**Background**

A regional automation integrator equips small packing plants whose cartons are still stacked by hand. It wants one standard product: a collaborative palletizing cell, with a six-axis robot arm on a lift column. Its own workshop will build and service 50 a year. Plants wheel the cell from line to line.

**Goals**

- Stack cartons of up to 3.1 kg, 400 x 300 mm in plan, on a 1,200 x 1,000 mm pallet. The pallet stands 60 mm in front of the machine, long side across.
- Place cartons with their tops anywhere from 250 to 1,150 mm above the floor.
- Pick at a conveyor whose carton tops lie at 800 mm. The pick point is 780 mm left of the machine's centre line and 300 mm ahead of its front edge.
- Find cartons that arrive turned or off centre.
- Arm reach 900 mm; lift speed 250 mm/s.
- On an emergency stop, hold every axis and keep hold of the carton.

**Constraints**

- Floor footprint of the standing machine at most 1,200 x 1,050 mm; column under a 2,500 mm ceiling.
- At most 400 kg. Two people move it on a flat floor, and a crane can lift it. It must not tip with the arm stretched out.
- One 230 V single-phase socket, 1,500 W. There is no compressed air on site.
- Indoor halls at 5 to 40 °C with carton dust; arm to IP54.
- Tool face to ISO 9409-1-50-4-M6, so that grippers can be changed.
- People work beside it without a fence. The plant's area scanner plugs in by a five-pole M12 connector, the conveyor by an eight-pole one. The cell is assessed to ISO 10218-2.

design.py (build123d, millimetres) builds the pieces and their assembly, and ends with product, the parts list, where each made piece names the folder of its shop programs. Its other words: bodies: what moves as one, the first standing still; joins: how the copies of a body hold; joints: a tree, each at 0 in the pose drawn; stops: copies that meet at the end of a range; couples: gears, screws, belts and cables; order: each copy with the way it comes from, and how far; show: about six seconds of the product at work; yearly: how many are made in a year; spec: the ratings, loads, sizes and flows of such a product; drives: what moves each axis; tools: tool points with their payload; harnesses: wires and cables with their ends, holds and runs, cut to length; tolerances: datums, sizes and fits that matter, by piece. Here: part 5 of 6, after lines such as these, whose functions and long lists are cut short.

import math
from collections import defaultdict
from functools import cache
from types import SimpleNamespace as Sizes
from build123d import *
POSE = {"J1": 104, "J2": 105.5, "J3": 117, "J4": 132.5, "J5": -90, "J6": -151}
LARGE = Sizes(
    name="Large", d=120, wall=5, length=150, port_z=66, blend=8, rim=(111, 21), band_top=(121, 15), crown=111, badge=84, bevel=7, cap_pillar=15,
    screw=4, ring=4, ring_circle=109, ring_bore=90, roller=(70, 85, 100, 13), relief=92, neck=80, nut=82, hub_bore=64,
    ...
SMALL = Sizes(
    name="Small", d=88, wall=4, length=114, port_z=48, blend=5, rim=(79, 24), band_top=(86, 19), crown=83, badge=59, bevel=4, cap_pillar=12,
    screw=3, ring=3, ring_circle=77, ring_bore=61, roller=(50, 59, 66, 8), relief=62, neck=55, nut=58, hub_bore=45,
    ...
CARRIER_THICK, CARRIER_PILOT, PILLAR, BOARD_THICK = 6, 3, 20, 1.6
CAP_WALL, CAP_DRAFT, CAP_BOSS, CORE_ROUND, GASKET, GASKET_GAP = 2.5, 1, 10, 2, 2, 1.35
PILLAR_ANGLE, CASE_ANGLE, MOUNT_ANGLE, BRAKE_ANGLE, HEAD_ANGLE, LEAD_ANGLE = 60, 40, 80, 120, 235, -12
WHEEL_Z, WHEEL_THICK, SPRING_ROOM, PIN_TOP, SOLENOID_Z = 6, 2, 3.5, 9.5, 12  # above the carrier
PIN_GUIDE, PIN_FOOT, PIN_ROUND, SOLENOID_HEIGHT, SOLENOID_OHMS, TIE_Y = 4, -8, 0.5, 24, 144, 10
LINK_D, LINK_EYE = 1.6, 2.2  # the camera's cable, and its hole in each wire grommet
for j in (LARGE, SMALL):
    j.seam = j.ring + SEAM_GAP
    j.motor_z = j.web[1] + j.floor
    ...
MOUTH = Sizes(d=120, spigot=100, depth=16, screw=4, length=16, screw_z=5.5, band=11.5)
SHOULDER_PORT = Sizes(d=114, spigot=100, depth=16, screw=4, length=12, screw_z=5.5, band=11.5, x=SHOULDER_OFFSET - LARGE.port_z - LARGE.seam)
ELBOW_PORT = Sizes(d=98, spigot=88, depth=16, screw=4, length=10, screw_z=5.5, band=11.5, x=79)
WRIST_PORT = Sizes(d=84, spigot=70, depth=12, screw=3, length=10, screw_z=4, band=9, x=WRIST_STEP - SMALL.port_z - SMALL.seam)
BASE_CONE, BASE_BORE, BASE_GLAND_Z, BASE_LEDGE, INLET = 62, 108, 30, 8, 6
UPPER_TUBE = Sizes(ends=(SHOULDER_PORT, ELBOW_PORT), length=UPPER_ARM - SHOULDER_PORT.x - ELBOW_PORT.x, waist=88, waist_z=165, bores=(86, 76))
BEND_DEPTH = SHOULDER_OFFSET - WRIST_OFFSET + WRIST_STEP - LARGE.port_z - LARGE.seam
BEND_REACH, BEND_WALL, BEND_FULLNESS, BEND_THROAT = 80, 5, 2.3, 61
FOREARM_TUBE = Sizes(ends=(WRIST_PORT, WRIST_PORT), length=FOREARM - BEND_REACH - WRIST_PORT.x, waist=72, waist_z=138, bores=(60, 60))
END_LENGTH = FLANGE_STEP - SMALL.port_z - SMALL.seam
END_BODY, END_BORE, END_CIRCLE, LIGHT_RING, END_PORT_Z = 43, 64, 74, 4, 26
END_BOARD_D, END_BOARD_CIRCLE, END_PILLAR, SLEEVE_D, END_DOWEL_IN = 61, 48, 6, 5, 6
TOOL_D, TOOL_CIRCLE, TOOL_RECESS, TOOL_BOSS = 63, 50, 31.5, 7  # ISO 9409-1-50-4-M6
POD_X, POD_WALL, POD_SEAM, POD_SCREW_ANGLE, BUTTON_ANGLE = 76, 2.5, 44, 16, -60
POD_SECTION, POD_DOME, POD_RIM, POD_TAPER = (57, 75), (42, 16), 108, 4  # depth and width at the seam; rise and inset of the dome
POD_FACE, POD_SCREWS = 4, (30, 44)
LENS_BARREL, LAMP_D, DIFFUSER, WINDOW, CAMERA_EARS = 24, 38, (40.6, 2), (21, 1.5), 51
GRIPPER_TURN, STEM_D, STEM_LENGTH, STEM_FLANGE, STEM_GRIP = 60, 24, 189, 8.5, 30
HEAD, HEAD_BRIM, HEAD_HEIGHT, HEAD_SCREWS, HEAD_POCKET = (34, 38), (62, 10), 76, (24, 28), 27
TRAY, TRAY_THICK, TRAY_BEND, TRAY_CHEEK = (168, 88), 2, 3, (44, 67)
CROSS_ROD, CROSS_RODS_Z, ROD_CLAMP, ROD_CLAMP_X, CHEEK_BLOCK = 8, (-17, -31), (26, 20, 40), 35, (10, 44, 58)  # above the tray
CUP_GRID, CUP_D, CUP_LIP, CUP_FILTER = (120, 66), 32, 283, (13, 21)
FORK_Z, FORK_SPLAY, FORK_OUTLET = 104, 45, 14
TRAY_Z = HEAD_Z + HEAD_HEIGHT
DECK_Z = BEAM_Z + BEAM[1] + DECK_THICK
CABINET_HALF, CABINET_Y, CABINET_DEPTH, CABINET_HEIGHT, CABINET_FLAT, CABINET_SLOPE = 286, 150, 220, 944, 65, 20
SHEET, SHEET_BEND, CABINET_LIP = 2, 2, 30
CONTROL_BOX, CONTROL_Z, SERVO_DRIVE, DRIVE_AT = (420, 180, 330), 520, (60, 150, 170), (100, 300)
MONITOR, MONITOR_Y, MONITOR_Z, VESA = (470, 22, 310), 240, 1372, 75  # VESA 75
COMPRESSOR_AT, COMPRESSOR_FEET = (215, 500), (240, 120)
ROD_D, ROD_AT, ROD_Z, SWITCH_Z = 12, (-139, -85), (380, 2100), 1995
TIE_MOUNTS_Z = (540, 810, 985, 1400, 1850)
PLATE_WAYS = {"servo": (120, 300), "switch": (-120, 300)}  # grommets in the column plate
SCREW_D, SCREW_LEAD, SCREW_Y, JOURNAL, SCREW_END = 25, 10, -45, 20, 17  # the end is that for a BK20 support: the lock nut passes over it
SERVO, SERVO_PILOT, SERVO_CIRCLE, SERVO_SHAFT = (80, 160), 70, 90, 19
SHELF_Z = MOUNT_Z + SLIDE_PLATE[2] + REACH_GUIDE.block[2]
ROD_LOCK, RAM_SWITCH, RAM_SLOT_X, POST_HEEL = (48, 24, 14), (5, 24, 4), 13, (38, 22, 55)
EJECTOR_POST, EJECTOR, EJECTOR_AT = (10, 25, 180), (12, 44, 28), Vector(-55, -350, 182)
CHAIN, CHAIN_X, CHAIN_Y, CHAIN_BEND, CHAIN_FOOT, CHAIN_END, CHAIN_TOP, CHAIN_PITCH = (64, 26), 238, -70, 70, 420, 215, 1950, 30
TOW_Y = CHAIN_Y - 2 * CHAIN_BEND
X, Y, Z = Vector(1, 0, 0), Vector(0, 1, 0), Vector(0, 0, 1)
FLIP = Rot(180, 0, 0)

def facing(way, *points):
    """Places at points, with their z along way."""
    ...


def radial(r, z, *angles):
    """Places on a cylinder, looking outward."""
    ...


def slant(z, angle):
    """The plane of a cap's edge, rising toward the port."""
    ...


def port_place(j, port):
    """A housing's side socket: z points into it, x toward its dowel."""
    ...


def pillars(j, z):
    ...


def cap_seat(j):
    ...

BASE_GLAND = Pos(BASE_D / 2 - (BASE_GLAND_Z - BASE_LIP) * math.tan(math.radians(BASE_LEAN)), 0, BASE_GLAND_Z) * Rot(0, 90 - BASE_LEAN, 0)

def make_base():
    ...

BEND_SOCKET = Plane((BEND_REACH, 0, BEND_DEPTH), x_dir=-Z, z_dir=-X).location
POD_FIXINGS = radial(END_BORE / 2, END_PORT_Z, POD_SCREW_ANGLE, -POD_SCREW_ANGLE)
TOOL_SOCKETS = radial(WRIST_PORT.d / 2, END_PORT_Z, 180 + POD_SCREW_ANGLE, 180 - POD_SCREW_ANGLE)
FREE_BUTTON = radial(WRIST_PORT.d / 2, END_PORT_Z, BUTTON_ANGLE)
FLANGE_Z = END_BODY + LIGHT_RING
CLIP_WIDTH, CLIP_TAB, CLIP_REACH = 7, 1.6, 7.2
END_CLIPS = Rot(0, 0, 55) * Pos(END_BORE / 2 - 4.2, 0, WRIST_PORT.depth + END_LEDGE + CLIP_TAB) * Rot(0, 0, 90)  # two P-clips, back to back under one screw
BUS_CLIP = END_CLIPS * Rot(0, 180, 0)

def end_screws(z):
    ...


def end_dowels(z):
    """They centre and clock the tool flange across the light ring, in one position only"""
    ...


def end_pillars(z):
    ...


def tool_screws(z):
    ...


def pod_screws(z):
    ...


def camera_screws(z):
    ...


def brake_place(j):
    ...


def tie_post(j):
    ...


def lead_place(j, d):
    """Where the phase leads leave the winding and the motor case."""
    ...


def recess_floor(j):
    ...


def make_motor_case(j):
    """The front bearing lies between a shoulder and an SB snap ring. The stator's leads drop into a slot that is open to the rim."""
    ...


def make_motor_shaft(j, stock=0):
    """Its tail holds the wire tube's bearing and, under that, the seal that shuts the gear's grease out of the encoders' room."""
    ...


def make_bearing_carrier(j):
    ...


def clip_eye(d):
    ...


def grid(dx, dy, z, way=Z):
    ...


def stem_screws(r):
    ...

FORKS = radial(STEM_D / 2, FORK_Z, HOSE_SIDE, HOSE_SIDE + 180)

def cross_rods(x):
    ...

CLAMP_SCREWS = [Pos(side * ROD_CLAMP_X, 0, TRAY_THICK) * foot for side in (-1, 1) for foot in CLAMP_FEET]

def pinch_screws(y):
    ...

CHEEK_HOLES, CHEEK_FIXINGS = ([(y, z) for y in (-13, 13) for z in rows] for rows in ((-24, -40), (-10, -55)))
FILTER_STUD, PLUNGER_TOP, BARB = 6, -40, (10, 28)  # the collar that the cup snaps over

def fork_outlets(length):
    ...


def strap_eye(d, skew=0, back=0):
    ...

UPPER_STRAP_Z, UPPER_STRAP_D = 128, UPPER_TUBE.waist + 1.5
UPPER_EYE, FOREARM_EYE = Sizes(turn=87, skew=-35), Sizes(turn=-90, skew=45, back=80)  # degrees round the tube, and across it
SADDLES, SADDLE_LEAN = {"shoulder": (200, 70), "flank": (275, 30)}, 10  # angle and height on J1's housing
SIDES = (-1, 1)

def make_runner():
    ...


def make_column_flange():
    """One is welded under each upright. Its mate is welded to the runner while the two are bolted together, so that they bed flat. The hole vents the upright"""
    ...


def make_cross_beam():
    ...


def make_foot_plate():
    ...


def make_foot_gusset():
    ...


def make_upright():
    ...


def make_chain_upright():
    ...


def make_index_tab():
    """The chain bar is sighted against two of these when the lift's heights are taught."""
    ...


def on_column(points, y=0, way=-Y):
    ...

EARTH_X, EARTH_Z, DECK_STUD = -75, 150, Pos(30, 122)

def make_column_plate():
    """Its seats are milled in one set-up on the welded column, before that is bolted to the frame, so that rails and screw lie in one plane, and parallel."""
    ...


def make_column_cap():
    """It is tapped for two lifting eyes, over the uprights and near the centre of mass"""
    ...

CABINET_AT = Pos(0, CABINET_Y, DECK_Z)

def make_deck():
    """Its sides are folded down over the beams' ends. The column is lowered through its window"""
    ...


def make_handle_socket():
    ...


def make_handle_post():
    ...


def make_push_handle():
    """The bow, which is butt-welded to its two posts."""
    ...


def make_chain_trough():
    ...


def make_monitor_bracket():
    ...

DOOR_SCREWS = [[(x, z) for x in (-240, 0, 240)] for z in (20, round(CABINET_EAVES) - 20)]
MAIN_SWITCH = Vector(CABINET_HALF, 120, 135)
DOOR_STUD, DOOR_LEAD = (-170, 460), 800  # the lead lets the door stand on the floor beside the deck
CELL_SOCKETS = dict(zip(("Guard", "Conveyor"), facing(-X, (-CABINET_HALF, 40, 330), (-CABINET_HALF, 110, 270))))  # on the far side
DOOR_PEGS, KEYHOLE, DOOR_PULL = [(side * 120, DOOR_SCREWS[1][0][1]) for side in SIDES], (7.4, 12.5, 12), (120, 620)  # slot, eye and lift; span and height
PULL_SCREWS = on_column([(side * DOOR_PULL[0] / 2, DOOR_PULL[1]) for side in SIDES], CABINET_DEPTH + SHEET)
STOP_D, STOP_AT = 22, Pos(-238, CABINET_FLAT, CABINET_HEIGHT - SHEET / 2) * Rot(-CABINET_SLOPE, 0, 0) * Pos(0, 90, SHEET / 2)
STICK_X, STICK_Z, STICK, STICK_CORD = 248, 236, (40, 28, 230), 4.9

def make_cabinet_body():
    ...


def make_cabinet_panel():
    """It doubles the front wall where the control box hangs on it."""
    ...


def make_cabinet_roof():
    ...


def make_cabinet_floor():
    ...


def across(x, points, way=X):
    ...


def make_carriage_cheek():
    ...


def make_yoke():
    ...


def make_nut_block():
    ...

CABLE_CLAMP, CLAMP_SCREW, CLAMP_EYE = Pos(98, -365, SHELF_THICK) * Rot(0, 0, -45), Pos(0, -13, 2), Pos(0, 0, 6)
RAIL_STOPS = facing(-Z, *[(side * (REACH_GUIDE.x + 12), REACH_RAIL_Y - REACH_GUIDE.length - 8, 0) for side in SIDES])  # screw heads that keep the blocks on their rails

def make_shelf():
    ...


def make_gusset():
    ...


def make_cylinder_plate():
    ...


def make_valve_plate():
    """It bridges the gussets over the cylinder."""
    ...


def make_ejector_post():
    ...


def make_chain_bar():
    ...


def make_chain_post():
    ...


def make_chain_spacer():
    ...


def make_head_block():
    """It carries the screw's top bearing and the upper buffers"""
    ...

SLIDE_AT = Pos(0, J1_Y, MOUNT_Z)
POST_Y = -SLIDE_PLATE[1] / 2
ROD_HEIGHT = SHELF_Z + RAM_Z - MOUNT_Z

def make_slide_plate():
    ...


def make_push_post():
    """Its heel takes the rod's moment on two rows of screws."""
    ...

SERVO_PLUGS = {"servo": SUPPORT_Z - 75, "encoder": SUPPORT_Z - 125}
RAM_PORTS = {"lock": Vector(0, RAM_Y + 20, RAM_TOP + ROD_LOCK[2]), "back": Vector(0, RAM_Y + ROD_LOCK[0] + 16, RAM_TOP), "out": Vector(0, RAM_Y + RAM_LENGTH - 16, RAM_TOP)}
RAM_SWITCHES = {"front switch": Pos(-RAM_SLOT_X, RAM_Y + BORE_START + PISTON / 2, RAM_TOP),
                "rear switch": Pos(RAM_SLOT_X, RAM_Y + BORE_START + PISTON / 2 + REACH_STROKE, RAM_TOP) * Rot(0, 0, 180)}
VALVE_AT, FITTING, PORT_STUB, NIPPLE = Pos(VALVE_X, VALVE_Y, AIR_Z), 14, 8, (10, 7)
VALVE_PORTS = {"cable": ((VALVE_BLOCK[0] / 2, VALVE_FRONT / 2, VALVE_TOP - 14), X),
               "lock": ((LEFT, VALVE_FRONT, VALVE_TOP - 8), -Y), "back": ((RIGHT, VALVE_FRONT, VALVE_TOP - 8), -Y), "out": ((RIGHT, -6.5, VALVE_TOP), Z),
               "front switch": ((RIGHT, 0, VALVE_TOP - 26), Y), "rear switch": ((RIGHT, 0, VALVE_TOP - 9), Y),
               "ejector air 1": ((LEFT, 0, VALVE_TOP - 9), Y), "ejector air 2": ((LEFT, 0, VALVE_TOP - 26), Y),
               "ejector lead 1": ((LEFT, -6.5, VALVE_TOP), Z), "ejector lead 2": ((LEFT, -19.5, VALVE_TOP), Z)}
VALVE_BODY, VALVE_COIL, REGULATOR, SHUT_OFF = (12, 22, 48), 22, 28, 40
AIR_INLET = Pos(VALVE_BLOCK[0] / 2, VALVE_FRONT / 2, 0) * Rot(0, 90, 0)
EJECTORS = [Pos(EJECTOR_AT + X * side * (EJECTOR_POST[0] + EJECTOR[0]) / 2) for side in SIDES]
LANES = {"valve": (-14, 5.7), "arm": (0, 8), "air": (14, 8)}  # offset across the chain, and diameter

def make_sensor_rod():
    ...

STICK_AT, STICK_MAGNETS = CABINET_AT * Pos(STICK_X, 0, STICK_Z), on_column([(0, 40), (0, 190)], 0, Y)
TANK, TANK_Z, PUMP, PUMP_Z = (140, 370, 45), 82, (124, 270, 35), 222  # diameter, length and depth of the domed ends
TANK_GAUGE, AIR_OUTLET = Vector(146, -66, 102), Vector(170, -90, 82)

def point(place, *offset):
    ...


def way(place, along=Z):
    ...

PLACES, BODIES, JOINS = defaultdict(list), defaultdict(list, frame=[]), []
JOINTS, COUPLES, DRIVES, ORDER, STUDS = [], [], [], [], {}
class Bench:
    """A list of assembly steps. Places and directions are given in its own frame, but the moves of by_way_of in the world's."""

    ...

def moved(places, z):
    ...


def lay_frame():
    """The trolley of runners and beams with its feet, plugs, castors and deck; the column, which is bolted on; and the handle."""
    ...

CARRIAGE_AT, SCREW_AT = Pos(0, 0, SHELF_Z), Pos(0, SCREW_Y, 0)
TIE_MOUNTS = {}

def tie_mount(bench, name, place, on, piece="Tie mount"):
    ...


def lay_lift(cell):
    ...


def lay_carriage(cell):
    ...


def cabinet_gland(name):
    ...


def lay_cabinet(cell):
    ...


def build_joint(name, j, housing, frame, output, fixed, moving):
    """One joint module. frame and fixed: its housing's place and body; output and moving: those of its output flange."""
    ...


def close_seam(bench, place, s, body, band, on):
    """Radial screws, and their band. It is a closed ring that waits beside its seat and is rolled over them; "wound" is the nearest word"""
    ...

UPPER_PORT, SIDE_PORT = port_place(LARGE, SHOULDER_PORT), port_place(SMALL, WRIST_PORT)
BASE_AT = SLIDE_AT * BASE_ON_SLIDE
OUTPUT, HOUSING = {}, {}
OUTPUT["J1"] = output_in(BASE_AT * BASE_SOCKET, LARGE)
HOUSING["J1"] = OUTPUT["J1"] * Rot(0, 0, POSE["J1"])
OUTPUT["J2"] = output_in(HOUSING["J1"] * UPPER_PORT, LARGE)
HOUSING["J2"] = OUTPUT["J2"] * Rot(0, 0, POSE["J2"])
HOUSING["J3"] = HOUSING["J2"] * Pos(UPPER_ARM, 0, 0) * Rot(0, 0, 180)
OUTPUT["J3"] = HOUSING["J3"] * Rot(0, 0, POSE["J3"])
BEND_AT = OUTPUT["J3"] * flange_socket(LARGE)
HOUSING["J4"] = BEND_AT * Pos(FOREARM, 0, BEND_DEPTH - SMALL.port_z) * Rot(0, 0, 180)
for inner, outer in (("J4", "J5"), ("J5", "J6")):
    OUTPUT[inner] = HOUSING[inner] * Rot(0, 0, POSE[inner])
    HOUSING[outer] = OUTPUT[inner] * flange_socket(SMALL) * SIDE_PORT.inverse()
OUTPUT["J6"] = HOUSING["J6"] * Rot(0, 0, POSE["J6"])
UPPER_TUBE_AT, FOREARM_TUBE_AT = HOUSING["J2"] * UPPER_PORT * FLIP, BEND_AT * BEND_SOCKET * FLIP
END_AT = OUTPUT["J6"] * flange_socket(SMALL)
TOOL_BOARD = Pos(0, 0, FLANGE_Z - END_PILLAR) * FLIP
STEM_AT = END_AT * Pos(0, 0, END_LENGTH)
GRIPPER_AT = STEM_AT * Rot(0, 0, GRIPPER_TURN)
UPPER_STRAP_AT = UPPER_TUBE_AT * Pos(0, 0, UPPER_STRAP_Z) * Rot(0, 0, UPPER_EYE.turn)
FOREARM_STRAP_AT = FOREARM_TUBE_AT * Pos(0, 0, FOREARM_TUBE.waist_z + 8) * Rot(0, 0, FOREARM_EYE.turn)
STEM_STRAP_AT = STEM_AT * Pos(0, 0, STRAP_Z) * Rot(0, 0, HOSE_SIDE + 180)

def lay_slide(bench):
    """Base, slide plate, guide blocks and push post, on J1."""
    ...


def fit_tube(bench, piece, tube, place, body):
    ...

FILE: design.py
def lay_arm(cell):
    links = ["slide", "shoulder", "upper arm", "forearm", "wrist 1", "wrist 2", "tool"]
    housings = ["Shoulder housing"] * 2 + ["Elbow housing"] + ["Wrist housing"] * 3
    arm = {}
    for k, name in enumerate(POSE):
        fixed, moving = (links[k + 1], links[k]) if k < 2 else (links[k], links[k + 1])
        arm[name] = build_joint(name, LARGE if k < 3 else SMALL, housings[k], HOUSING[name], OUTPUT[name], fixed, moving)
    bench = Bench("arm", "slide")
    bench.at(HOUSING["J1"]).fit(arm["J1"].bench)
    lay_slide(bench)
    bench.at(HOUSING["J2"]).fit(arm["J2"].bench)
    close_seam(bench, HOUSING["J1"] * UPPER_PORT, SHOULDER_PORT, "shoulder", "Shoulder band", arm["J1"].shell)
    upper = fit_tube(bench, "Upper arm tube", UPPER_TUBE, UPPER_TUBE_AT, "upper arm")
    close_seam(bench, HOUSING["J2"] * UPPER_PORT, SHOULDER_PORT, "upper arm", "Shoulder band", arm["J2"].shell)
    bench.at(UPPER_TUBE_AT).fit(arm["J3"].bench)
    close_seam(bench, HOUSING["J3"] * port_place(LARGE, ELBOW_PORT), ELBOW_PORT, "upper arm", "Elbow band", arm["J3"].shell)
    bend = bench.at(BEND_AT, "forearm").put("Elbow bend")
    close_seam(bench, BEND_AT, MOUTH, "forearm", "Mouth band", bend)
    forearm = fit_tube(bench, "Forearm tube", FOREARM_TUBE, FOREARM_TUBE_AT, "forearm")
    close_seam(bench, BEND_AT * BEND_SOCKET, WRIST_PORT, "forearm", "Wrist band", bend)
    for name in ("J4", "J5", "J6"):
        bench.at(HOUSING[name]).fit(arm[name].bench, -X)
        close_seam(bench, HOUSING[name] * SIDE_PORT, WRIST_PORT, arm[name].body, "Wrist band", arm[name].shell)

    eye = Bench("camera", "tool", END_AT)
    face = eye.put("Camera face")
    camera = eye.put("Camera", come=-Z)
    eye.screws(3, 10, camera_screws(POD_RIM + POD_FACE), "Sunk screw")
    eye.put("Camera window", Pos(POD_X, 0, POD_RIM + POD_FACE - 2), glue=camera)
    eye.put("Lamp diffuser", Pos(POD_X, 0, POD_RIM + POD_FACE - DIFFUSER[1]), glue=face)
    end = Bench("end module", "tool", END_AT)
    module = end.put("End module")
    end.dowels(3, 14, end_dowels(END_BODY - END_DOWEL_IN), module)
    end.put("Bus clip", BUS_CLIP)
    end.put("Camera clip", END_CLIPS)
    end.screws(3, 8, moved([END_CLIPS], CLIP_TAB))
    end.put("Camera pod", come=X)
    end.tapping_screws(19, [p * FLIP * Pos(0, 0, 0.12) for p in POD_FIXINGS])
    end.each("Tool socket", TOOL_SOCKETS)
    end.each("Free button", FREE_BUTTON)
    tool = bench.at(END_AT, "tool")
    tool.fit(end)
    close_seam(bench, END_AT, WRIST_PORT, "tool", "End band", module)
    tool.fit(eye)
    tool.tapping_screws(9.5, pod_screws(POD_RIM + POD_FACE - 2))
    flange = Bench("tool flange", "tool", END_AT)
    flange.put("Tool flange")
    flange.each(f"Pillar {END_PILLAR}", end_pillars(FLANGE_Z))
    flange.put("Tool board", TOOL_BOARD, -Z)
    flange.screws(3, 5, end_pillars(FLANGE_Z - END_PILLAR - BOARD_THICK))
    tool.put("Light ring", Pos(0, 0, END_BODY))
    tool.each("Spacer sleeve", end_screws(END_BODY))
    tool.fit(flange)
    tool.screws(3, 20, end_screws(END_LENGTH - TOOL_BOSS), "Sunk screw")

    for joint in arm.values():
        j, top = joint.size, bench.at(joint.frame, joint.body)
        joint.grommet = top.put(j.name + " wire grommet", Pos(0, 0, j.board_z), snap=joint.board)
        band = top.put(j.name + " cap band", glue=joint.shell)
        top.put(j.name + " cap gasket", slant(*j.band_top).location, glue=band)
        top.put(j.name + " cap", travel=70)
        top.screws(3, 8, pillars(j, cap_seat(j) + CAP_WALL))

    cell.fit(bench, -Y, 450)  # tested and calibrated, it is hoisted, and its blocks are run onto the rails
    cell.at(SLIDE_AT, "slide").each("Rod nut", on_column([(0, ROD_HEIGHT)], POST_Y))
    cell.at(CARRIAGE_AT, "carriage").screws(8, 16, RAIL_STOPS)

    hand = cell.at(STEM_AT, "tool")
    hand.dowels(6, 12, [Pos(TOOL_CIRCLE / 2, 0, -7)], "Tool flange-1")
    stem = hand.put("Gripper stem")
    hand.screws(6, 16, tool_screws(STEM_FLANGE))
    hand.by_way_of(Z * -(STEM_LENGTH + 30), Y * -300)
    hand.each("Hose fork", [p * Rot(0, 0, 180) for p in FORKS])
    hand.screws(4, 16, moved(FORKS, 11), "Button screw")
    cups = Bench("cup head", "tool", GRIPPER_AT)
    cups.put("Gripper head")
    cups.put("Cup tray", Pos(0, 0, TRAY_Z))
    cups.screws(4, 12, grid(*HEAD_SCREWS, TRAY_Z + TRAY_THICK))
    tray = cups.at(GRIPPER_AT * Pos(0, 0, TRAY_Z))
    for side in SIDES:
        tray.put("Rod clamp", Pos(side * ROD_CLAMP_X, 0, 0), -Y)
        tray.put("Cheek block", Pos(side * (TRAY[0] / 2 - TRAY_THICK - CHEEK_BLOCK[0] / 2), 0, 0), -Z, 70)
        tray.screws(4, 12, across(side * TRAY[0] / 2, CHEEK_FIXINGS, X * side), "Button screw")
    tray.screws(4, 8, CLAMP_SCREWS)
    tray.each("Cross rod", cross_rods(-TRAY[0] / 2), TRAY[0] + 10)
    tray.screws(4, 8, [Pos(side * ROD_CLAMP_X, 0, 0) * p for side in SIDES for p in pinch_screws(CROSS_ROD / 2 + 8)])
    plungers = tray.each("Cup plunger", grid(*CUP_GRID, 0), 60)
    tray.each("Thin nut", grid(*CUP_GRID, 0, -Z), 80)
    tray.each("Cup filter", grid(*CUP_GRID, PLUNGER_TOP, -Z))
    JOINS.extend([cup, plunger, "snap"] for cup, plunger in zip(cups.each("Suction cup", grid(*CUP_GRID, TRAY_Z)), plungers))
    hand.fit(cups)
    cell.at(GRIPPER_AT, "tool").screws(5, 16, stem_screws(HEAD[1] / 2))
    for name, (angle, z) in SADDLES.items():
        tie_mount(cell.at(HOUSING["J1"], "shoulder"), name, radial(LARGE.d / 2, z, angle)[0] * Rot(0, 0, SADDLE_LEAN), arm["J1"].shell, "Saddle mount")
    for piece, place, body, on in (("Upper arm strap", UPPER_STRAP_AT, "upper arm", upper), ("Forearm strap", FOREARM_STRAP_AT, "forearm", forearm), ("Stem strap", STEM_STRAP_AT, "tool", stem)):
        strap = cell.copy(piece, place, body)
        cell.steps.append({"put": [strap], "in_place": "wound"})
        JOINS.append([strap, on, "tie"])
    return arm


def close_cabinet(cell):
    door = Bench("door", "frame", CABINET_AT)
    door.put("Cabinet door")
    door.put("Door pull", come=Y)
    door.screws(5, 12, moved(PULL_SCREWS, SHEET), "Button screw")
    door.earth_stud("door leaf", on_column([DOOR_STUD], CABINET_DEPTH)[0], SHEET)
    door.close_stud("door leaf", Y * -30)
    for name, *moves in (("mains", Y * 260), ("door", X * 30, Y * 80), ("frame", Y * -45, X * 520), ("deck", Y * -45, X * 520),
                         ("column", Y * 45, X * 520), ("deck plate", Z * 40, X * 520)):
        cell.close_stud(name, *moves)
    cell.fit(door)
    cell.by_way_of(Z * KEYHOLE[2], Y * 40)
    cell.at(CABINET_AT).screws(5, 16, on_column(DOOR_SCREWS[0] + DOOR_SCREWS[1], CABINET_DEPTH + SHEET, Y), "Button screw")
    compressor = Bench("compressor", "frame", Pos(*COMPRESSOR_AT, DECK_Z))
    for piece in ("Compressor", "Water trap", "Tank gauge"):
        compressor.put(piece, come=-Y)
    cell.at(Location()).fit(compressor, Y, 220)
    cell.at(compressor.frame).screws(6, 20, grid(*COMPRESSOR_FEET, 4), "Button screw")


CELL = lay_frame()
lay_lift(CELL)
lay_carriage(CELL)
GLANDS = lay_cabinet(CELL)
ARM = lay_arm(CELL)
close_cabinet(CELL)


# ================================================================ wiring
# 230 V, 10 A: cord, main switch and fuse, control box; from its fused outlets the servo drive (4 A) and the compressor (2 A). Cabinet, door, deck and frame each have an earth wire and studs of their own.
# 48 V, 8 A, behind a 12 A breaker (27 A for under a second): control box, arm cable, base socket, then from board to board, on three wires and contacts a pole.
# A slow 5 A fuse on each wrist board guards the thinner wires beyond it, and one of 1 A the tool board. Each drive board has its motor (J3), brake solenoid (J4) and both encoders (J5).
# 24 V, 2 A: control box to home switch, stick and valve block, which passes on its own switches and the cylinder's two. 24 V, 1 A: tool board to camera and tool sockets. 3.3 V: on each board.
# Data: EtherCAT on two twisted pairs through the arm, into each board's port A (J1) and out of B (J2), and on a patch cable to the servo drive, which has the lift's motor, brake and encoder.
# The camera's Ethernet is a screened 100 ohm pair of its own, unbroken from camera to base socket, its only in-line connection.
# Through each joint the wires run loose, not laid up, and end in a slack turn round the axis. Their twist at full range, in degrees a metre each way:
# the bus 750 in the large joints and 1150 in the wrist, where its pairs bear 1400 and 1800; the camera's pair 1080 of 1250.
# Stop: the buttons on stick and cabinet, or the guard input, open the control box's contactors on the 48 V, the servo drive's two torque-off inputs, and the feed of
# REACH_OUT, REACH_BACK and UNLOCK. All brakes close, the reach valve centres and shuts both chambers, and the vented rod lock clamps the rod.
# The drives brake first, and the ejectors stay fed, so the cups keep their carton. They suck without current; RELEASE1 and RELEASE2 shut them.
# Arm and lift run only with air pressure up, and go to a pick or place only with the slide on its front end switch. There UNLOCK stays off in work: the slide runs in for wheeling alone.
# Lift and reach slide have no force limit: the cell's area scanner, which is no part of this product, stops them through the guard input.
# It plugs into the guard socket on the cabinet's side, and with that socket empty nothing runs. The conveyor's socket has its handshake and two stop contacts.
BRAKE_NETS, BUTTON_NETS = ("+48V", "BRAKE"), ("BUTTON", "GND")
ENCODER_NETS = ("+3V3", "GND", "MOTOR_CLOCK", "MOTOR_DATA", "OUTPUT_CLOCK", "OUTPUT_DATA")
CAMERA_SUPPLY, CAMERA_NETS = ("+24V", "GND"), ("CAMERA_P", "CAMERA_N")
MONITOR_NETS = ("+24V", "GND", "TXP", "TXN", "RXP", "RXN")
STOP_NETS = ("STOP1", "STOP1_RETURN", "STOP2", "STOP2_RETURN")
GUARD_NETS = ("+24V", "GUARD1", "GND", "GUARD2", "SCANNER_EARTH")  # a safety scanner's usual pins
CONVEYOR_NETS = ("+24V", "GND", "CARTON_READY", "CONVEYOR_RUN", "HALT1", "HALT1_RETURN", "HALT2", "HALT2_RETURN")
VALVE_NETS = ("+24V", "GND", "REACH_OUT", "REACH_BACK", "UNLOCK", "IS_OUT", "IS_BACK", "PRESSURE", "RELEASE1", "RELEASE2", "VACUUM1", "VACUUM2")
COLOURS = ("red", "black", "yellow", "orange", "white", "blue", "green", "violet", "brown", "grey", "pink", "turquoise")
BUS_COLOURS, POWER_PINS = ("red",) * 3 + ("black",) * 3 + COLOURS[2:8], 6
PAIR, FINE_PAIR = (0.14, 1.4), (0.08, 1.1)  # mm2 and diameter, thin-walled and unjacketed; the fine one is for the wrist
BUS_PAIRS = ((7, 9), (9, 7))  # first pins at both ends: each board's transmit pair goes to the other's receive pair
BUS = {"J1": ("AWG20", 12), "J2": ("AWG20", 11), "J3": ("AWG20", 8), "J4": ("AWG22", 5), "J5": ("AWG24", 4), "J6": ("AWG24", 3), "tool": ("AWG24", 0.6)}  # wire and amps into each
MAINS = {"L": "brown", "N": "blue", "PE": "green-yellow"}
HARNESSES = []


def bus_nets(port, fused=False):
    return ["BUS48" if fused else "+48V"] * 3 + ["GND"] * 3 + [f"{port}_{line}" for line in ("TXP", "TXN", "RXP", "RXN")]


def socket_nets(k):
    return ("+24V", "GND", f"IN{k}", f"OUT{k}")


def harness(name, after, ends, runs, holds=(), **lines):
    HARNESSES.append({"name": name, "after": after, "ends": ends, "holds": dict(holds), "runs": runs, **lines})


def end(on, by, place, **more):
    """An end whose plug or wire leaves along the z of place."""
    return {"on": on, "by": by, "at": point(place), "out": way(place), "row": way(place, X), **more}


def toward(out, *at):
    return facing(out, Vector(*at))[0]


def plug(board, ref, **more):
    return {"board": board, "ref": ref, **more}


def hold(by, place, how="by", along=Z, **more):
    return {how: by, "at": point(place), "along": way(place, along), **more}


def tied(name, d, aside=0, along=X):
    mount, place = TIE_MOUNTS[name]
    return hold(mount, place * Pos(0, aside, 5.2 + d / 2), "tie", along)


def led(frame, *points):
    return [point(frame, *p) for p in points]


def leads(nets, amps=0.1):
    return [[net, f"a.{k}", f"b.{k}", f"AWG28 PTFE {colour}", amps] for k, (net, colour) in enumerate(zip(nets, COLOURS), 1)]


def cable(kind, d, nets, amps, a="a", b="b"):
    cores = [[net, str(k), str(k), MAINS.get(net, colour), 0 if net == "PE" else amps] for k, (net, colour) in enumerate(zip(nets, COLOURS), 1)]
    return {"kind": kind, "d": d, "from": a, "to": b, "cores": cores}


def hose(d, a="a", b="b"):
    return {"kind": f"blue PU hose {d}x{round(0.65 * d)}", "d": d, "from": a, "to": b}


def twisted_pair(size, cores):
    return {"kind": f"2x{size[0]} twisted pair PTFE robot cable", "d": size[1], "from": "a", "to": "b", "cores": cores}


def bus_lines(into):
    """The power wires and the two pairs from one board's port B to the next one's port A."""
    (size, amps), here, there = BUS[into], bus_nets("B"), bus_nets("A", into not in ("J1", "J2", "J3"))
    pair = FINE_PAIR if into in ("J5", "J6", "tool") else PAIR
    net = lambda k, to: ">".join(dict.fromkeys((here[k - 1], there[to - 1])))
    return {"wires": [[net(k, k), f"a.{k}", f"b.{k}", f"{size} flex PTFE {BUS_COLOURS[k - 1]}", round(amps / 3, 1)] for k in range(1, POWER_PINS + 1)],
            "cables": [twisted_pair(pair, [[net(k + n, to + n), str(k + n), str(to + n), BUS_COLOURS[k + n - 1], 0.05] for n in (0, 1)]) for k, to in BUS_PAIRS]}


# ---------------------------------------------------------------- inside the arm
def by_tube(joint, ref):
    """One half of a bus section: its plug, the way to its hold, that hold, and the way on out of the joint. In the elbow the two leads pass each other."""
    j, at = joint.size, joint.frame
    rise, length = (20, 40) if j is LARGE else (15, 31)
    lead = [66, *led(at, (27, -12, j.board_top + rise), (8, -14, j.board_top + 15))] if joint.name == "J3" else [length, point(at, 0.2 * j.board_radius, 0, j.board_top + rise)]
    return Sizes(plug=plug(joint.board, ref, keyed="by colour", fitted_in_place=True), lead=lead,
                 hold=hold(joint.grommet, at * Pos(0, 0, j.board_z + 0.8), after=joint.grommet), out=led(at, (0, 0, j.web[0]), (0, 0, recess_floor(j) - j.tube_hub[1])))


def by_port(joint, ref, slack=0):
    """The other half. slack is the radius of its turn round the axis of the joint that it comes from."""
    j, at = joint.size, joint.frame
    (rise, length), gap = (19, 52) if j is LARGE else (14, 44), j.case / 2 + 4
    lead = [66, point(at, 28, 14, j.board_top + rise)] if joint.name == "J3" else [length, point(at, j.flat - 4, 7, j.board_top + rise)]
    turn = [(gap - 1, slack * y, j.port_z + slack * z) for y, z in ((-1, 0.8), (-1.2, -0.4), (-0.1, -1), (0.6, -0.4))] if slack else [(gap + 1, 2, j.port_z + 10)]
    return Sizes(plug=plug(joint.board, ref, keyed="by colour"), lead=[*lead, point(at, j.flat + 3.5, TIE_Y, j.board_top)],
                 hold=hold(joint.tie_post, at * tie_post(j) * Pos(0, -3 - j.bundle / 2, 8), "tie", after=joint.tie_post), out=led(at, (gap - 1, 7, j.deck - 3), *turn, (gap + 11, 0, j.port_z)))


def bus_section(into, after, a, b, length, between=(), **dress):
    harness("Bus to " + into, after, {"a": a.plug, "b": b.plug}, [["a", *a.lead, "ha"], {"via": ["ha", length, *a.out, *between, *b.out[::-1], "hb"], **dress}, ["b", *b.lead, "hb"]],
            {"ha": a.hold, "hb": b.hold}, **bus_lines(into))


def spiral(frame, *stations):
    """Points round the z of frame, from (angle, radius, z)."""
    return [point(frame * Rot(0, 0, angle), r, 0, z) for angle, r, z in stations]

def wire_camera():
    """The base socket's long lead. It is threaded from joint to joint beside the bus, and tied once in each."""
    holds, tube, port = {}, {}, {}
    for (name, joint), wind in zip(ARM.items(), (-135, -40, 120, -160, -25, -110)):  # degrees round the bus, inside each wire tube
        j, at = joint.size, joint.frame
        holds[name] = hold(joint.tie_post, at * tie_post(j) * Pos(2.6, -3.3, 10.5), "tie", after=joint.tie_post)
        tube[name] = led(at, (j.case / 2 + 1, 14, j.board_top), (j.flat - 7, 19, j.board_top + 14), (11, 14, j.board_top + 16), (0, j.eye_y, j.board_top + 3))
        tube[name] += spiral(at, *[(90 + wind * k / 4, j.eye_y, j.deck * (1 - k / 4)) for k in range(5)])
        port[name] = led(at, (j.case / 2 + 2, 13, j.deck - 3), (j.case / 2 + 6, 6, j.port_z + 9), (j.case / 2 + 16, 1.5, j.port_z + j.eye_y))
    holds["end"] = hold("Camera clip-1", END_AT * END_CLIPS * clip_eye(LINK_D), along=X)
    inlet = BASE_AT * BASE_GLAND * Pos(0, -4.5)
    run = ["a", 325, point(inlet, 0, 0, -28), *spiral(BASE_AT, (0, 22, 26), (0, 6, 45)), *tube["J1"][::-1], "J1",
           285, *port["J1"], *tube["J2"][::-1], "J2",
           425, *port["J2"], *port["J3"][::-1], "J3",
           670, *tube["J3"], *led(BEND_AT, (10, -8, 40), (BEND_REACH, -8, BEND_DEPTH)), *port["J4"][::-1], "J4",
           222, *tube["J4"], *port["J5"][::-1], "J5",
           222, *tube["J5"], *port["J6"][::-1], "J6",
           250, *tube["J6"], *spiral(END_AT, (230, 8, 17), (170, 14, 19), (110, 21, 20)), "end",
           128, *led(END_AT, (37, 2, END_PORT_Z), (POD_X - 14, 9, 17), (POD_X + 8, 12, 28)), "b"]
    ends = {"a": end("Base socket-1", "lead", inlet * Pos(0, 0, -8) * FLIP, pitch=0.7), "b": end("Camera-1", "JST GH 3", END_AT * toward(-Z, POD_X, 4, POD_RIM - 48), fitted_in_place=True)}
    harness("Camera link", "@end module", ends, [run], holds, cables=[cable("2x0.05 screened twisted pair PTFE robot cable", LINK_D, CAMERA_NETS, 0.05)])  # the screen goes to pin 3


def wire_joint(joint):
    j, at, last = joint.size, joint.frame, joint.posts[-1]
    pick = lambda large, small: large if j is LARGE else small
    side, coil, head = at * Rot(0, 0, LEAD_ANGLE), at * brake_place(j), at * Pos(0, 0, j.deck) * Rot(0, 0, HEAD_ANGLE)
    harness(joint.name + " motor", last, {"a": end(joint.stator, "lead", at * lead_place(j, j.stator[1]), pitch=1.5), "b": plug(joint.board, "J3", fitted_in_place=True)},
            [["a", pick(90, 75), *led(side, (j.case / 2 + 1, 0, j.rear_z - 6), (j.case / 2 + 3, 0, j.deck), (j.flat + 4, 0, j.board_top), (j.flat - 1, -6, j.board_top + pick(19, 14))), "b"]],
            wires=[[phase, f"a.{'UVW'.index(phase) + 1}", f"b.{k}", f"{pick('AWG20', 'AWG22')} PTFE {COLOURS['UVW'.index(phase)]}", j.amps / 2] for k, phase in enumerate(j.phases, 1)])
    harness(joint.name + " brake", last, {"a": end(joint.solenoid, "lead", coil * toward(-Y, 0, -5.5, SOLENOID_Z + 18), pitch=1.2), "b": plug(joint.board, "J4")},
            [["a", pick(26, 22), point(coil, 3, -13, PILLAR + 15), "b"]], wires=leads(BRAKE_NETS))
    harness(joint.name + " encoders", last, {"a": end(joint.head, "lead", head * toward(X, j.wheel + 6, 0, 10), pitch=0.8), "b": plug(joint.board, "J5")},
            [["a", pick(55, 45), *led(head, (j.board_radius - 3, 0, PILLAR), (j.board_radius - 9, 0, PILLAR + 15)), "b"]], wires=leads(ENCODER_NETS))


def wire_arm():
    for joint in ARM.values():
        wire_joint(joint)
    b, inlet = by_tube(ARM["J1"], "J1"), BASE_AT * BASE_GLAND
    harness("Bus to J1", "Base socket-1", {"a": end("Base socket-1", "lead", inlet * Pos(0, 0, -8) * FLIP, pitch=0.9), "b": b.plug},
            [["a", 365, point(inlet, 0, 0, -30), *spiral(BASE_AT, (45, 34, 14), (120, 32, 18), (200, 30, 26), (280, 20, 38)), *b.out[::-1], "hb"], ["b", *b.lead, "hb"]],
            {"hb": b.hold}, **bus_lines("J1"))
    bus_section("J2", "@J2", by_port(ARM["J1"], "J2", 13), by_tube(ARM["J2"], "J1"), 240)
    bus_section("J3", "@J3", by_port(ARM["J2"], "J2"), by_port(ARM["J3"], "J1"), 415, led(UPPER_TUBE_AT, (0, 0, UPPER_TUBE.waist_z)), cover="ties")
    bus_section("J4", "@J4", by_tube(ARM["J3"], "J2"), by_port(ARM["J4"], "J1"), 585, led(BEND_AT, (10, 0, 40), (BEND_REACH, 0, BEND_DEPTH)))
    bus_section("J5", "@J5", by_tube(ARM["J4"], "J2"), by_port(ARM["J5"], "J1", 11), 195)
    bus_section("J6", "@J6", by_tube(ARM["J5"], "J2"), by_port(ARM["J6"], "J1", 11), 195)
    a, board = by_tube(ARM["J6"], "J2"), "Tool board-1"
    b = Sizes(plug=plug(board, "J1"), lead=[62, *spiral(END_AT, (-70, 6, 20), (-25, 17, 20))], hold=hold("Bus clip-1", END_AT * BUS_CLIP * clip_eye(SMALL.bundle), along=X),
              out=spiral(END_AT, (110, 21, 16), (170, 21, 14), (230, 21, 13), (290, 20, 13), (350, 17, 13), (410, 10, 13)))
    bus_section("tool", "Light ring-1", a, b, 235)
    wire_camera()
    harness("Camera supply", "Camera pod-1", {"a": end("Camera-1", "JST GH 2", END_AT * toward(-Z, POD_X, -4, POD_RIM - 48)), "b": plug(board, "J2", keyed="by colour")},
            [["a", 90, *led(END_AT, (POD_X - 6, -3, 32), (45, -2, END_PORT_Z), (26, -2, END_PORT_Z - 1)), "b"]], wires=leads(CAMERA_SUPPLY, 0.15))
    for k, place in enumerate(TOOL_SOCKETS, 1):
        harness(f"Tool socket {k}", "Light ring-1", {"a": end(f"Tool socket-{k}", "lead", END_AT * place * Pos(0, 0, -9) * FLIP, pitch=1), "b": plug(board, f"J{k + 2}", keyed="by colour")},
                [["a", 56, *led(END_AT, *[(x, y * (2 * k - 3), 23) for x, y in ((-18, 17), (-6, 17), (-8, 7))]), "b"]], wires=leads(socket_nets(k), 0.5))
    harness("Free button", "Light ring-1", {"a": end("Free button-1", "lead", END_AT * FREE_BUTTON[0] * Pos(0, 0, -9) * FLIP, pitch=1), "b": plug(board, "J5", keyed="by colour")},
            [["a", 56, *led(END_AT, (17, -13, 23), (10, -4, 23), (3, -10, 23)), "b"]], wires=leads(BUTTON_NETS))


# ---------------------------------------------------------------- cabinet, column and carriage
LAST_FITTED = "Stem strap-1"


def outlet(by, x, y=70, **more):
    """A socket under the control box."""
    return end("Control box-1", by, CABINET_AT * Pos(x, y, CONTROL_Z) * FLIP, **more)


def gland(name):
    return hold(GLANDS[name], CABINET_AT * cabinet_gland(name) * Pos(0, 0, 12))


def cord_clip(k, sense=1):
    clip, place = TIE_MOUNTS[f"cord {k}"]
    return hold(clip, place * CLAMP_EYE, along=X * sense)


def in_chain(name):
    """The clamps at both ends of the energy chain, and the run between them."""
    x, foot, tow = CHAIN_X + LANES[name][0], CHAIN_FOOT + CHAIN_PITCH / 2, SHELF_Z + CHAIN_END + CHAIN_PITCH / 2
    over = [[x, CHAIN_Y, CHAIN_TOP], [x, CHAIN_Y - CHAIN_BEND, CHAIN_TOP + CHAIN_BEND], [x, TOW_Y, CHAIN_TOP]]
    return ({"foot": hold("Chain foot-1", Pos(x, CHAIN_Y, foot)), "tow": hold("Chain tow-1", Pos(x, TOW_Y, tow))},
            {"via": ["foot", round(2 * CHAIN_TOP - foot - tow + math.pi * CHAIN_BEND), *over, "tow"], "chain": True, "in": "Energy chain-1"})


def wire_cabinet():
    inside, (x, z) = lambda *points: led(CABINET_AT, *points), DRIVE_AT
    switch = CABINET_AT * Pos(MAIN_SWITCH)
    harness("Mains cord", LAST_FITTED, {"a": {"by": "open", "at": [680, 345, 5], "out": [-1, 0, 0]}, "b": end("Main switch-1", "mould", switch * toward(-Z, 11, 15, -55))},
            [["b", 590, [340, 290, DECK_Z + 9], [470, 320, DECK_Z + 11], [525, 330, 182], [565, 335, 118], [580, 340, 40], "a"]], cables=[cable("3x1.5 white mains cable", 7.1, MAINS, 10)])
    harness("Mains", LAST_FITTED, {"a": end("Main switch-1", "ferrule", switch * toward(-X, 0, 8, 0), pitch=6), "b": outlet("C13", 170, 150, keyed="the only inlet")},
            [["a", 420, *inside((205, 135, 170)), "b"]], cables=[cable("3x1.5 mains cable", 7.1, MAINS, 10)])
    lug = lambda name: end(STUDS[name][0], "ring M5", Plane(STUDS[name][1].position, x_dir=Y, z_dir=-X if name == "deck plate" else -Z).location)
    for name, a, b, run in (("Earth", end("Main switch-1", "ferrule", switch * toward(-X, 0, -15, 0)), "mains", [212, *inside((195, 60, 140))]),
                            ("Door earth", lug("door"), "door leaf", [DOOR_LEAD, *inside((-275, 185, 140), (-222, 195, 70), (DOOR_STUD[0], 205, 140))]), ("Deck earth", lug("deck"), "deck plate", [170]),
                            ("Frame earth", lug("frame"), "column", [200, *inside((EARTH_X, -70, 80))])):
        harness(name, LAST_FITTED, {"a": a, "b": lug(b)}, [["a", *run, "b"]], wires=[["PE", "a.1", "b.1", "2.5 mm2 green-yellow"]])
    flank = lambda by, y, up: end("Servo drive-1", by, CABINET_AT * toward(-X, x - SERVO_DRIVE[0] / 2, y, z + up))
    for name, by, out, y, up, length, line in (("Drive supply", "pluggable 5.08 3", -40, 125, 30, 235, cable("3x1 mains cable", 6.3, MAINS, 4)),
                                               ("Torque off", "pluggable 3.81 4", -20, 75, 70, 185, cable("4x0.25 cable", 4.6, ("STO1", "STO1_RETURN", "STO2", "STO2_RETURN"), 0.1)),
                                               ("Drive bus", "RJ45", -10, 35, 110, 120, {"kind": "Cat6 patch cable", "d": 5.5, "from": "a", "to": "b"})):
        harness(name, LAST_FITTED, {"a": outlet(by, out, y), "b": flank(by, y, up)}, [["a", length, "b"]], cables=[line])
    hole = Vector(PLATE_WAYS["servo"][0], 0, PLATE_WAYS["servo"][1])
    for name, near, far, dx, dz, lengths, line in (
            ("servo", "pluggable 5.08 6", "M17 6", 14, 8, (245, 208), cable("6x0.75 screened servo cable 600 V", 8.1, ("U", "V", "W", "PE", "HOLD", "HOLD_RETURN"), 4)),
            ("encoder", "D-sub 9", "M12 8", -18, -8, (225, 240), cable("4x0.25 screened cable", 5.3, ("+5V", "GND", "POSITION_P", "POSITION_N"), 0.2))):
        ends = {"a": end("Servo drive-1", near, CABINET_AT * Pos(x + dx, 80, z) * FLIP * Rot(0, 0, 90), fitted_in_place=True),
                "b": end("Lift servo-1", far, toward(X, SERVO[0] / 2, SCREW_Y, SERVO_PLUGS[name]))}
        harness("Lift " + name, LAST_FITTED, ends, [["a", lengths[0], "g", lengths[1], list(hole + Z * dz), "b"]], {"g": gland(name)}, cables=[line])
    harness("Compressor", LAST_FITTED, {"a": outlet("pluggable 5.08 3", -190, fitted_in_place=True, keyed="coding pins"), "b": end("Compressor-1", "mould", Pos(*COMPRESSOR_AT, DECK_Z) * toward(-X, -PUMP[1] / 2, 0, PUMP_Z))},
            [["a", 485, "g", 960, [-270, 80, 280], [-328, 160, DECK_Z + 30], [-310, 410, DECK_Z + 25], [-80, 495, 330], "b"]], {"g": gland("compressor")}, cables=[cable("3x0.75 mains cable", 5.7, MAINS, 2)])
    harness("Monitor", LAST_FITTED, {"a": outlet("M12 8", 148, 100, fitted_in_place=True, keyed="male and female"), "b": end("Monitor-1", "M12 8", Pos(205, MONITOR_Y + 10, MONITOR_Z - MONITOR[2] / 2) * FLIP)},
            [["a", 465, "g", 1185, [150, 80, 380], [170, 100, 690], [243, 125, 718], [295, 150, 712], [325, 200, 707], [350, 270, 771], [322, 225, 902], [292, 145, 1070], "c3",
              330, [170, 135, 1150], [205, 250, 1150], "b"]], {"g": gland("monitor"), "c3": cord_clip(3, -1)},
            cables=[cable("6x0.25 twisted pair cable", STICK_CORD, MONITOR_NETS, 1)])
    harness("Stick", LAST_FITTED, {"a": outlet("M12 8", 165, fitted_in_place=True), "b": end("Hand controller-1", "mould", STICK_AT * Pos(0, -14, 0) * FLIP)},
            [["a", 450, "g", 950, [150, 65, 340], [-20, 110, 600], [-45, 135, 1020], "c1", 1200, [40, 135, 1020], [40, 135, 570], [75, 135, 515], [110, 135, 570], [110, 135, 1020], "c2",
              850, [195, 135, 1020], [195, 132, 400], [220, 134, 365], [STICK_X, 136, 400], "b"]],  # 3 m of cord, hung up in two clips
            {"g": gland("stick"), "c1": cord_clip(1), "c2": cord_clip(2)},
            cables=[cable("8x0.14 cable", STICK_CORD, ("+24V", "GND", *STOP_NETS, "KEYS_P", "KEYS_N"), 0.1)])
    harness("Stop button", LAST_FITTED, {"a": outlet("pluggable 3.81 4", -165, 130, keyed="coding pins"), "b": end("Stop button-1", "mould", CABINET_AT * STOP_AT * Pos(0, 0, -40) * FLIP)},
            [["a", 520, *inside((-200, 130, 455), (-240, 130, 520)), "b"]], cables=[cable("4x0.25 cable", 4.6, STOP_NETS, 0.1)])
    for k, (name, nets, d, amps, length) in enumerate((("Guard", GUARD_NETS, 5, 0.5, 235), ("Conveyor", CONVEYOR_NETS, 6, 0.1, 335))):
        ends = {"a": outlet(f"pluggable 3.81 {len(nets)}", -160 + 70 * k, 30 + 90 * k), "b": end(name + " socket-1", "mould", CABINET_AT * CELL_SOCKETS[name] * Pos(0, 0, -12) * FLIP)}
        harness(name, LAST_FITTED, ends, [["a", length, "b"]], cables=[cable(f"{len(nets)}x0.25 cable", d, nets, amps)])
    ties = [word for low, high in zip(TIE_MOUNTS_Z, TIE_MOUNTS_Z[1:]) for word in (high - low, f"t{high}")]
    x, z = PLATE_WAYS["switch"]
    harness("Home switch", LAST_FITTED, {"a": outlet("pluggable 3.81 3", -120, fitted_in_place=True), "b": end("Home switch-1", "mould", toward(-Y, ROD_AT[0], ROD_AT[1] - 20, SWITCH_Z))},
            [["a", 485, "g", 490, [x, 0, z], [x - 5, -110, z + 40], [x - 40, -140, z + 140], f"t{TIE_MOUNTS_Z[0]}", *ties, 175, "b"]], {"g": gland("switch"), **{f"t{z}": tied(z, 4.7) for z in TIE_MOUNTS_Z}},
            cables=[cable("3x0.34 cable", 4.7, ("+24V", "GND", "HOME"), 0.05)])


def valve_port(name, by="fitting", **more):
    at, out = VALVE_PORTS[name]
    return end("Valve block-1", by, CARRIAGE_AT * VALVE_AT * toward(out, *at) * Pos(0, 0, PORT_STUB), **more)


def ejector_port(k, side):
    return end(f"Ejector-{k}", "fitting", CARRIAGE_AT * EJECTORS[k - 1] * toward(Y * side, 0, side * (EJECTOR[1] / 2 + PORT_STUB), 0))


def wire_carriage():
    clamps, run = in_chain("arm")
    cores = [[net, str(k), str(k), colour + " 0.14 mm2" * (k > POWER_PINS), 0.05 if k > POWER_PINS else BUS["J1"][1] / 3] for k, (net, colour) in enumerate(zip([*bus_nets("B"), *CAMERA_NETS], BUS_COLOURS), 1)]
    # Its loop hangs on the column's side of the base, 40 clear of the shoulder's swing to the stack. The controller allows that swing only with the slide run out.
    loop = [[165, -385, 1520], [215, -380, 1430], [235, -365, 1340], [200, -345, 1300], [160, -370, 1370]]
    # A hybrid cable: six cores of 0.75 mm2 and three data pairs of 0.14, each pair in a screen of its own, and a braid over all. Its kind names one size
    harness("Arm cable", LAST_FITTED, {"a": outlet("M17 12", 195, 110, fitted_in_place=True), "b": end("Base socket-1", "M17 12", BASE_AT * BASE_GLAND * Pos(0, 0, INLET))},
            [["a", 455, "g", 285, "foot"], run, ["tow", 378, [220, -240, 1620], [110, -300, 1565], "edge", 590, *loop, "b"]],
            {"g": gland("arm"), **clamps, "edge": hold("Cable clamp-1", CARRIAGE_AT * CABLE_CLAMP * CLAMP_EYE, along=X)},
            cables=[{"kind": "12x0.75 screened twisted pair robot cable", "d": LANES["arm"][1], "from": "a", "to": "b", "cores": cores}])
    clamps, run = in_chain("valve")
    harness("Valve cable", LAST_FITTED, {"a": outlet("pluggable 3.81 12", 180, 35, fitted_in_place=True), "b": valve_port("cable", "mould")},
            [["a", 480, "g", 285, "foot"], run, ["tow", 215, "bar", 250, "b"]], {"g": gland("valve"), **clamps, "bar": tied("bar", LANES["valve"][1], -4)},
            cables=[cable("12x0.14 grey chain cable", LANES["valve"][1], VALVE_NETS, 0.35)])
    clamps, run = in_chain("air")
    ends = {"a": end("Compressor-1", "fitting", Pos(*COMPRESSOR_AT, DECK_Z) * toward(-Y, *AIR_OUTLET)), "b": end("Shut-off valve-1", "fitting", CARRIAGE_AT * VALVE_AT * AIR_INLET * Pos(0, 0, SHUT_OFF))}
    harness("Air supply", "@compressor", ends, [["a", 675, [375, 280, DECK_Z + 20], [310, 40, DECK_Z + 30], "foot"], run, ["tow", 225, "bar", 195, "b"]],
            {**clamps, "bar": tied("bar", 8, 3)}, cables=[hose(LANES["air"][1])])
    for name, length in (("lock", 140), ("back", 140), ("out", 320)):
        harness("Reach " + name, "@ejectors", {"a": valve_port(name), "b": end("Reach cylinder-1", "fitting", CARRIAGE_AT * Pos(RAM_PORTS[name] + Z * FITTING))}, [["a", length, "b"]], cables=[hose(6)])
    for k, (name, net, length) in enumerate((("front switch", "IS_OUT", 165), ("rear switch", "IS_BACK", 195)), 1):
        ends = {"a": valve_port(name, "M8 3", keyed="by colour"), "b": end(f"Cylinder switch-{k}", "mould", CARRIAGE_AT * RAM_SWITCHES[name] * toward(Y, 0, RAM_SWITCH[1] / 2, 2))}
        harness("Reach " + name, "@ejectors", ends, [["a", length, "b"]], cables=[cable("3x0.14 cable", 2.9, ("+24V", "GND", net), 0.02)])
    for k, (air, lead) in enumerate(((140, 140), (115, 118)), 1):
        harness(f"Ejector air {k}", "@ejectors", {"a": valve_port(f"ejector air {k}"), "b": ejector_port(k, 1)}, [["a", air, "b"]], cables=[hose(6)])
        ends = {"a": valve_port(f"ejector lead {k}", "M8 4", keyed="by colour"), "b": end(f"Ejector-{k}", "mould", CARRIAGE_AT * EJECTORS[k - 1] * Pos(0, 13, EJECTOR[2] / 2))}
        harness(f"Ejector lead {k}", "@ejectors", ends, [["a", lead, "b"]], cables=[cable("4x0.14 cable", 3.2, ("+24V", "GND", f"RELEASE{k}", f"VACUUM{k}"), 0.07)])


def wire_gripper():
    """The twin vacuum hose hangs in loops outside the arm. The last one is slack for work with the cups downward, and draws tight at the ends of the wrist's range."""
    forks = [STEM_AT * place * Rot(0, 0, 180) for place in FORKS]
    holds = {"run": tied("hose run", 10), "shelf": tied("hose end", 10), "shoulder": tied("shoulder", 10), "flank": tied("flank", 10, along=Y),
             "upper": hold("Upper arm strap-1", UPPER_STRAP_AT * strap_eye(UPPER_STRAP_D, UPPER_EYE.skew)), "fore": hold("Forearm strap-1", FOREARM_STRAP_AT * strap_eye(FOREARM_TUBE.waist, FOREARM_EYE.skew, FOREARM_EYE.back)),
             "y": {"at": [-576, -1025, 1366], "along": [-0.55, -0.61, 0.57]}, "x": {"at": point(CARRIAGE_AT, -62, -450, 128), "along": [0, -0.7, -0.7]}}
    loops = ["x", 185, "run", 236, "shelf",
             845, [-160, -885, 1505], [-180, -870, 1420], [-160, -790, 1360], [-120, -690, 1320], [-80, -590, 1250], [-45, -515, 1250], "shoulder",
             118, [15, -482, 1392], "flank",
             585, [105, -590, 1365], [150, -620, 1305], [155, -635, 1235], [100, -645, 1180], [30, -655, 1180], [-30, -690, 1215], "upper",
             665, [-140, -850, 1240], [-200, -980, 1235], [-305, -1000, 1235], [-405, -935, 1260], [-480, -845, 1325], "fore",
             885, [-645, -750, 1370], [-700, -710, 1275], [-695, -725, 1160], [-630, -790, 1095], [-560, -880, 1125], [-530, -940, 1220], "y"]
    inlets = [end(f"Hose fork-{k}", "fitting", fork * toward(-X, -14, 0, 5.5)) for k, fork in enumerate(forks, 1)]
    harness("Vacuum", LAST_FITTED, {"a": ejector_port(1, -1), "b": inlets[0], "c": ejector_port(2, -1), "d": inlets[1]},
            [["a", 95, "x"], ["c", 100, "x"], loops, ["y", 116, [-622, -1045, 1376], "b"], ["y", 72, "d"]], holds, cables=[hose(6), hose(6, "c", "d")])
    for k, top in enumerate(grid(*CUP_GRID, TRAY_Z + PLUNGER_TOP - CUP_FILTER[1], -Z), 1):
        cup = GRIPPER_AT * top
        mouths = [(n, fork * place) for n, fork in enumerate(forks, 1) for place in fork_outlets(FORK_OUTLET)]
        n, mouth = mouths[(3, 2, 0, 1)[k - 1]]
        harness(f"Cup {k}", LAST_FITTED, {"a": end(f"Hose fork-{n}", "fitting", mouth), "b": end(f"Cup filter-{k}", "fitting", cup)}, [["a", 102 if k in (1, 4) else 76, "b"]], cables=[hose(6)])


wire_arm()
wire_cabinet()
wire_carriage()
wire_gripper()


def copies(name, piece):
    return [place * piece for place in PLACES[name]]


if __name__ == "__main__":
    assembly = Compound(children=[
        *copies("Runner", make_runner()),  # Runner
        *copies("Cross beam", make_cross_beam()),  # Cross beam
        *copies("Column flange", make_column_flange()),  # Column flange
        *copies("Foot gusset", make_foot_gusset()),  # Foot gusset
        *copies("Foot plate", make_foot_plate()),  # Foot plate
        *copies("Column plate", make_column_plate()),  # Column plate
        *copies("Upright", make_upright()),  # Upright
        *copies("Chain upright", make_chain_upright()),  # Chain upright
        *copies("Column cap", make_column_cap()),  # Column cap
        *copies("Index tab", make_index_tab()),  # Index tab
        *copies("Handle socket", make_handle_socket()),  # Handle socket
        *copies("Deck", make_deck()),  # Deck
        *copies("Push handle", make_push_handle()),  # Push handle
        *copies("Handle post", make_handle_post()),  # Handle post
        *copies("Nut block", make_nut_block()),  # Nut block
        *copies("Head block", make_head_block()),  # Head block
        *copies("Sensor rod", make_sensor_rod()),  # Sensor rod
        *copies("Carriage cheek", make_carriage_cheek()),  # Carriage cheek
        *copies("Gusset", make_gusset()),  # Gusset
        *copies("Yoke", make_yoke()),  # Yoke
        *copies("Shelf", make_shelf()),  # Shelf
        *copies("Cylinder plate", make_cylinder_plate()),  # Cylinder plate
        *copies("Valve plate", make_valve_plate()),  # Valve plate
        *copies("Ejector post", make_ejector_post()),  # Ejector post
        *copies("Chain bar", make_chain_bar()),  # Chain bar
        *copies("Chain post", make_chain_post()),  # Chain post
        *copies("Chain trough", make_chain_trough()),  # Chain trough
        *copies("Chain spacer", make_chain_spacer()),  # Chain spacer
        *copies("Slide plate", make_slide_plate()),  # Slide plate
        *copies("Base", make_base()),  # Base
        *copies("Push post", make_push_post()),  # Push post
        *copies("Cabinet body", make_cabinet_body()),  # Cabinet body
        *copies("Cabinet floor", make_cabinet_floor()),  # Cabinet floor
        *copies("Cabinet roof", make_cabinet_roof()),  # Cabinet roof
        *copies("Cabinet panel", make_cabinet_panel()),  # Cabinet panel
        *copies("Monitor bracket", make_monitor_bracket()),  # Monitor bracket
        *copies("Large motor shaft", make_motor_shaft(LARGE)),  # Large motor shaft
        *copies("Large motor case", make_motor_case(LARGE)),  # Large motor case
        *copies("Large bearing carrier", make_bearing_carrier(LARGE)),  # Large bearing carrier
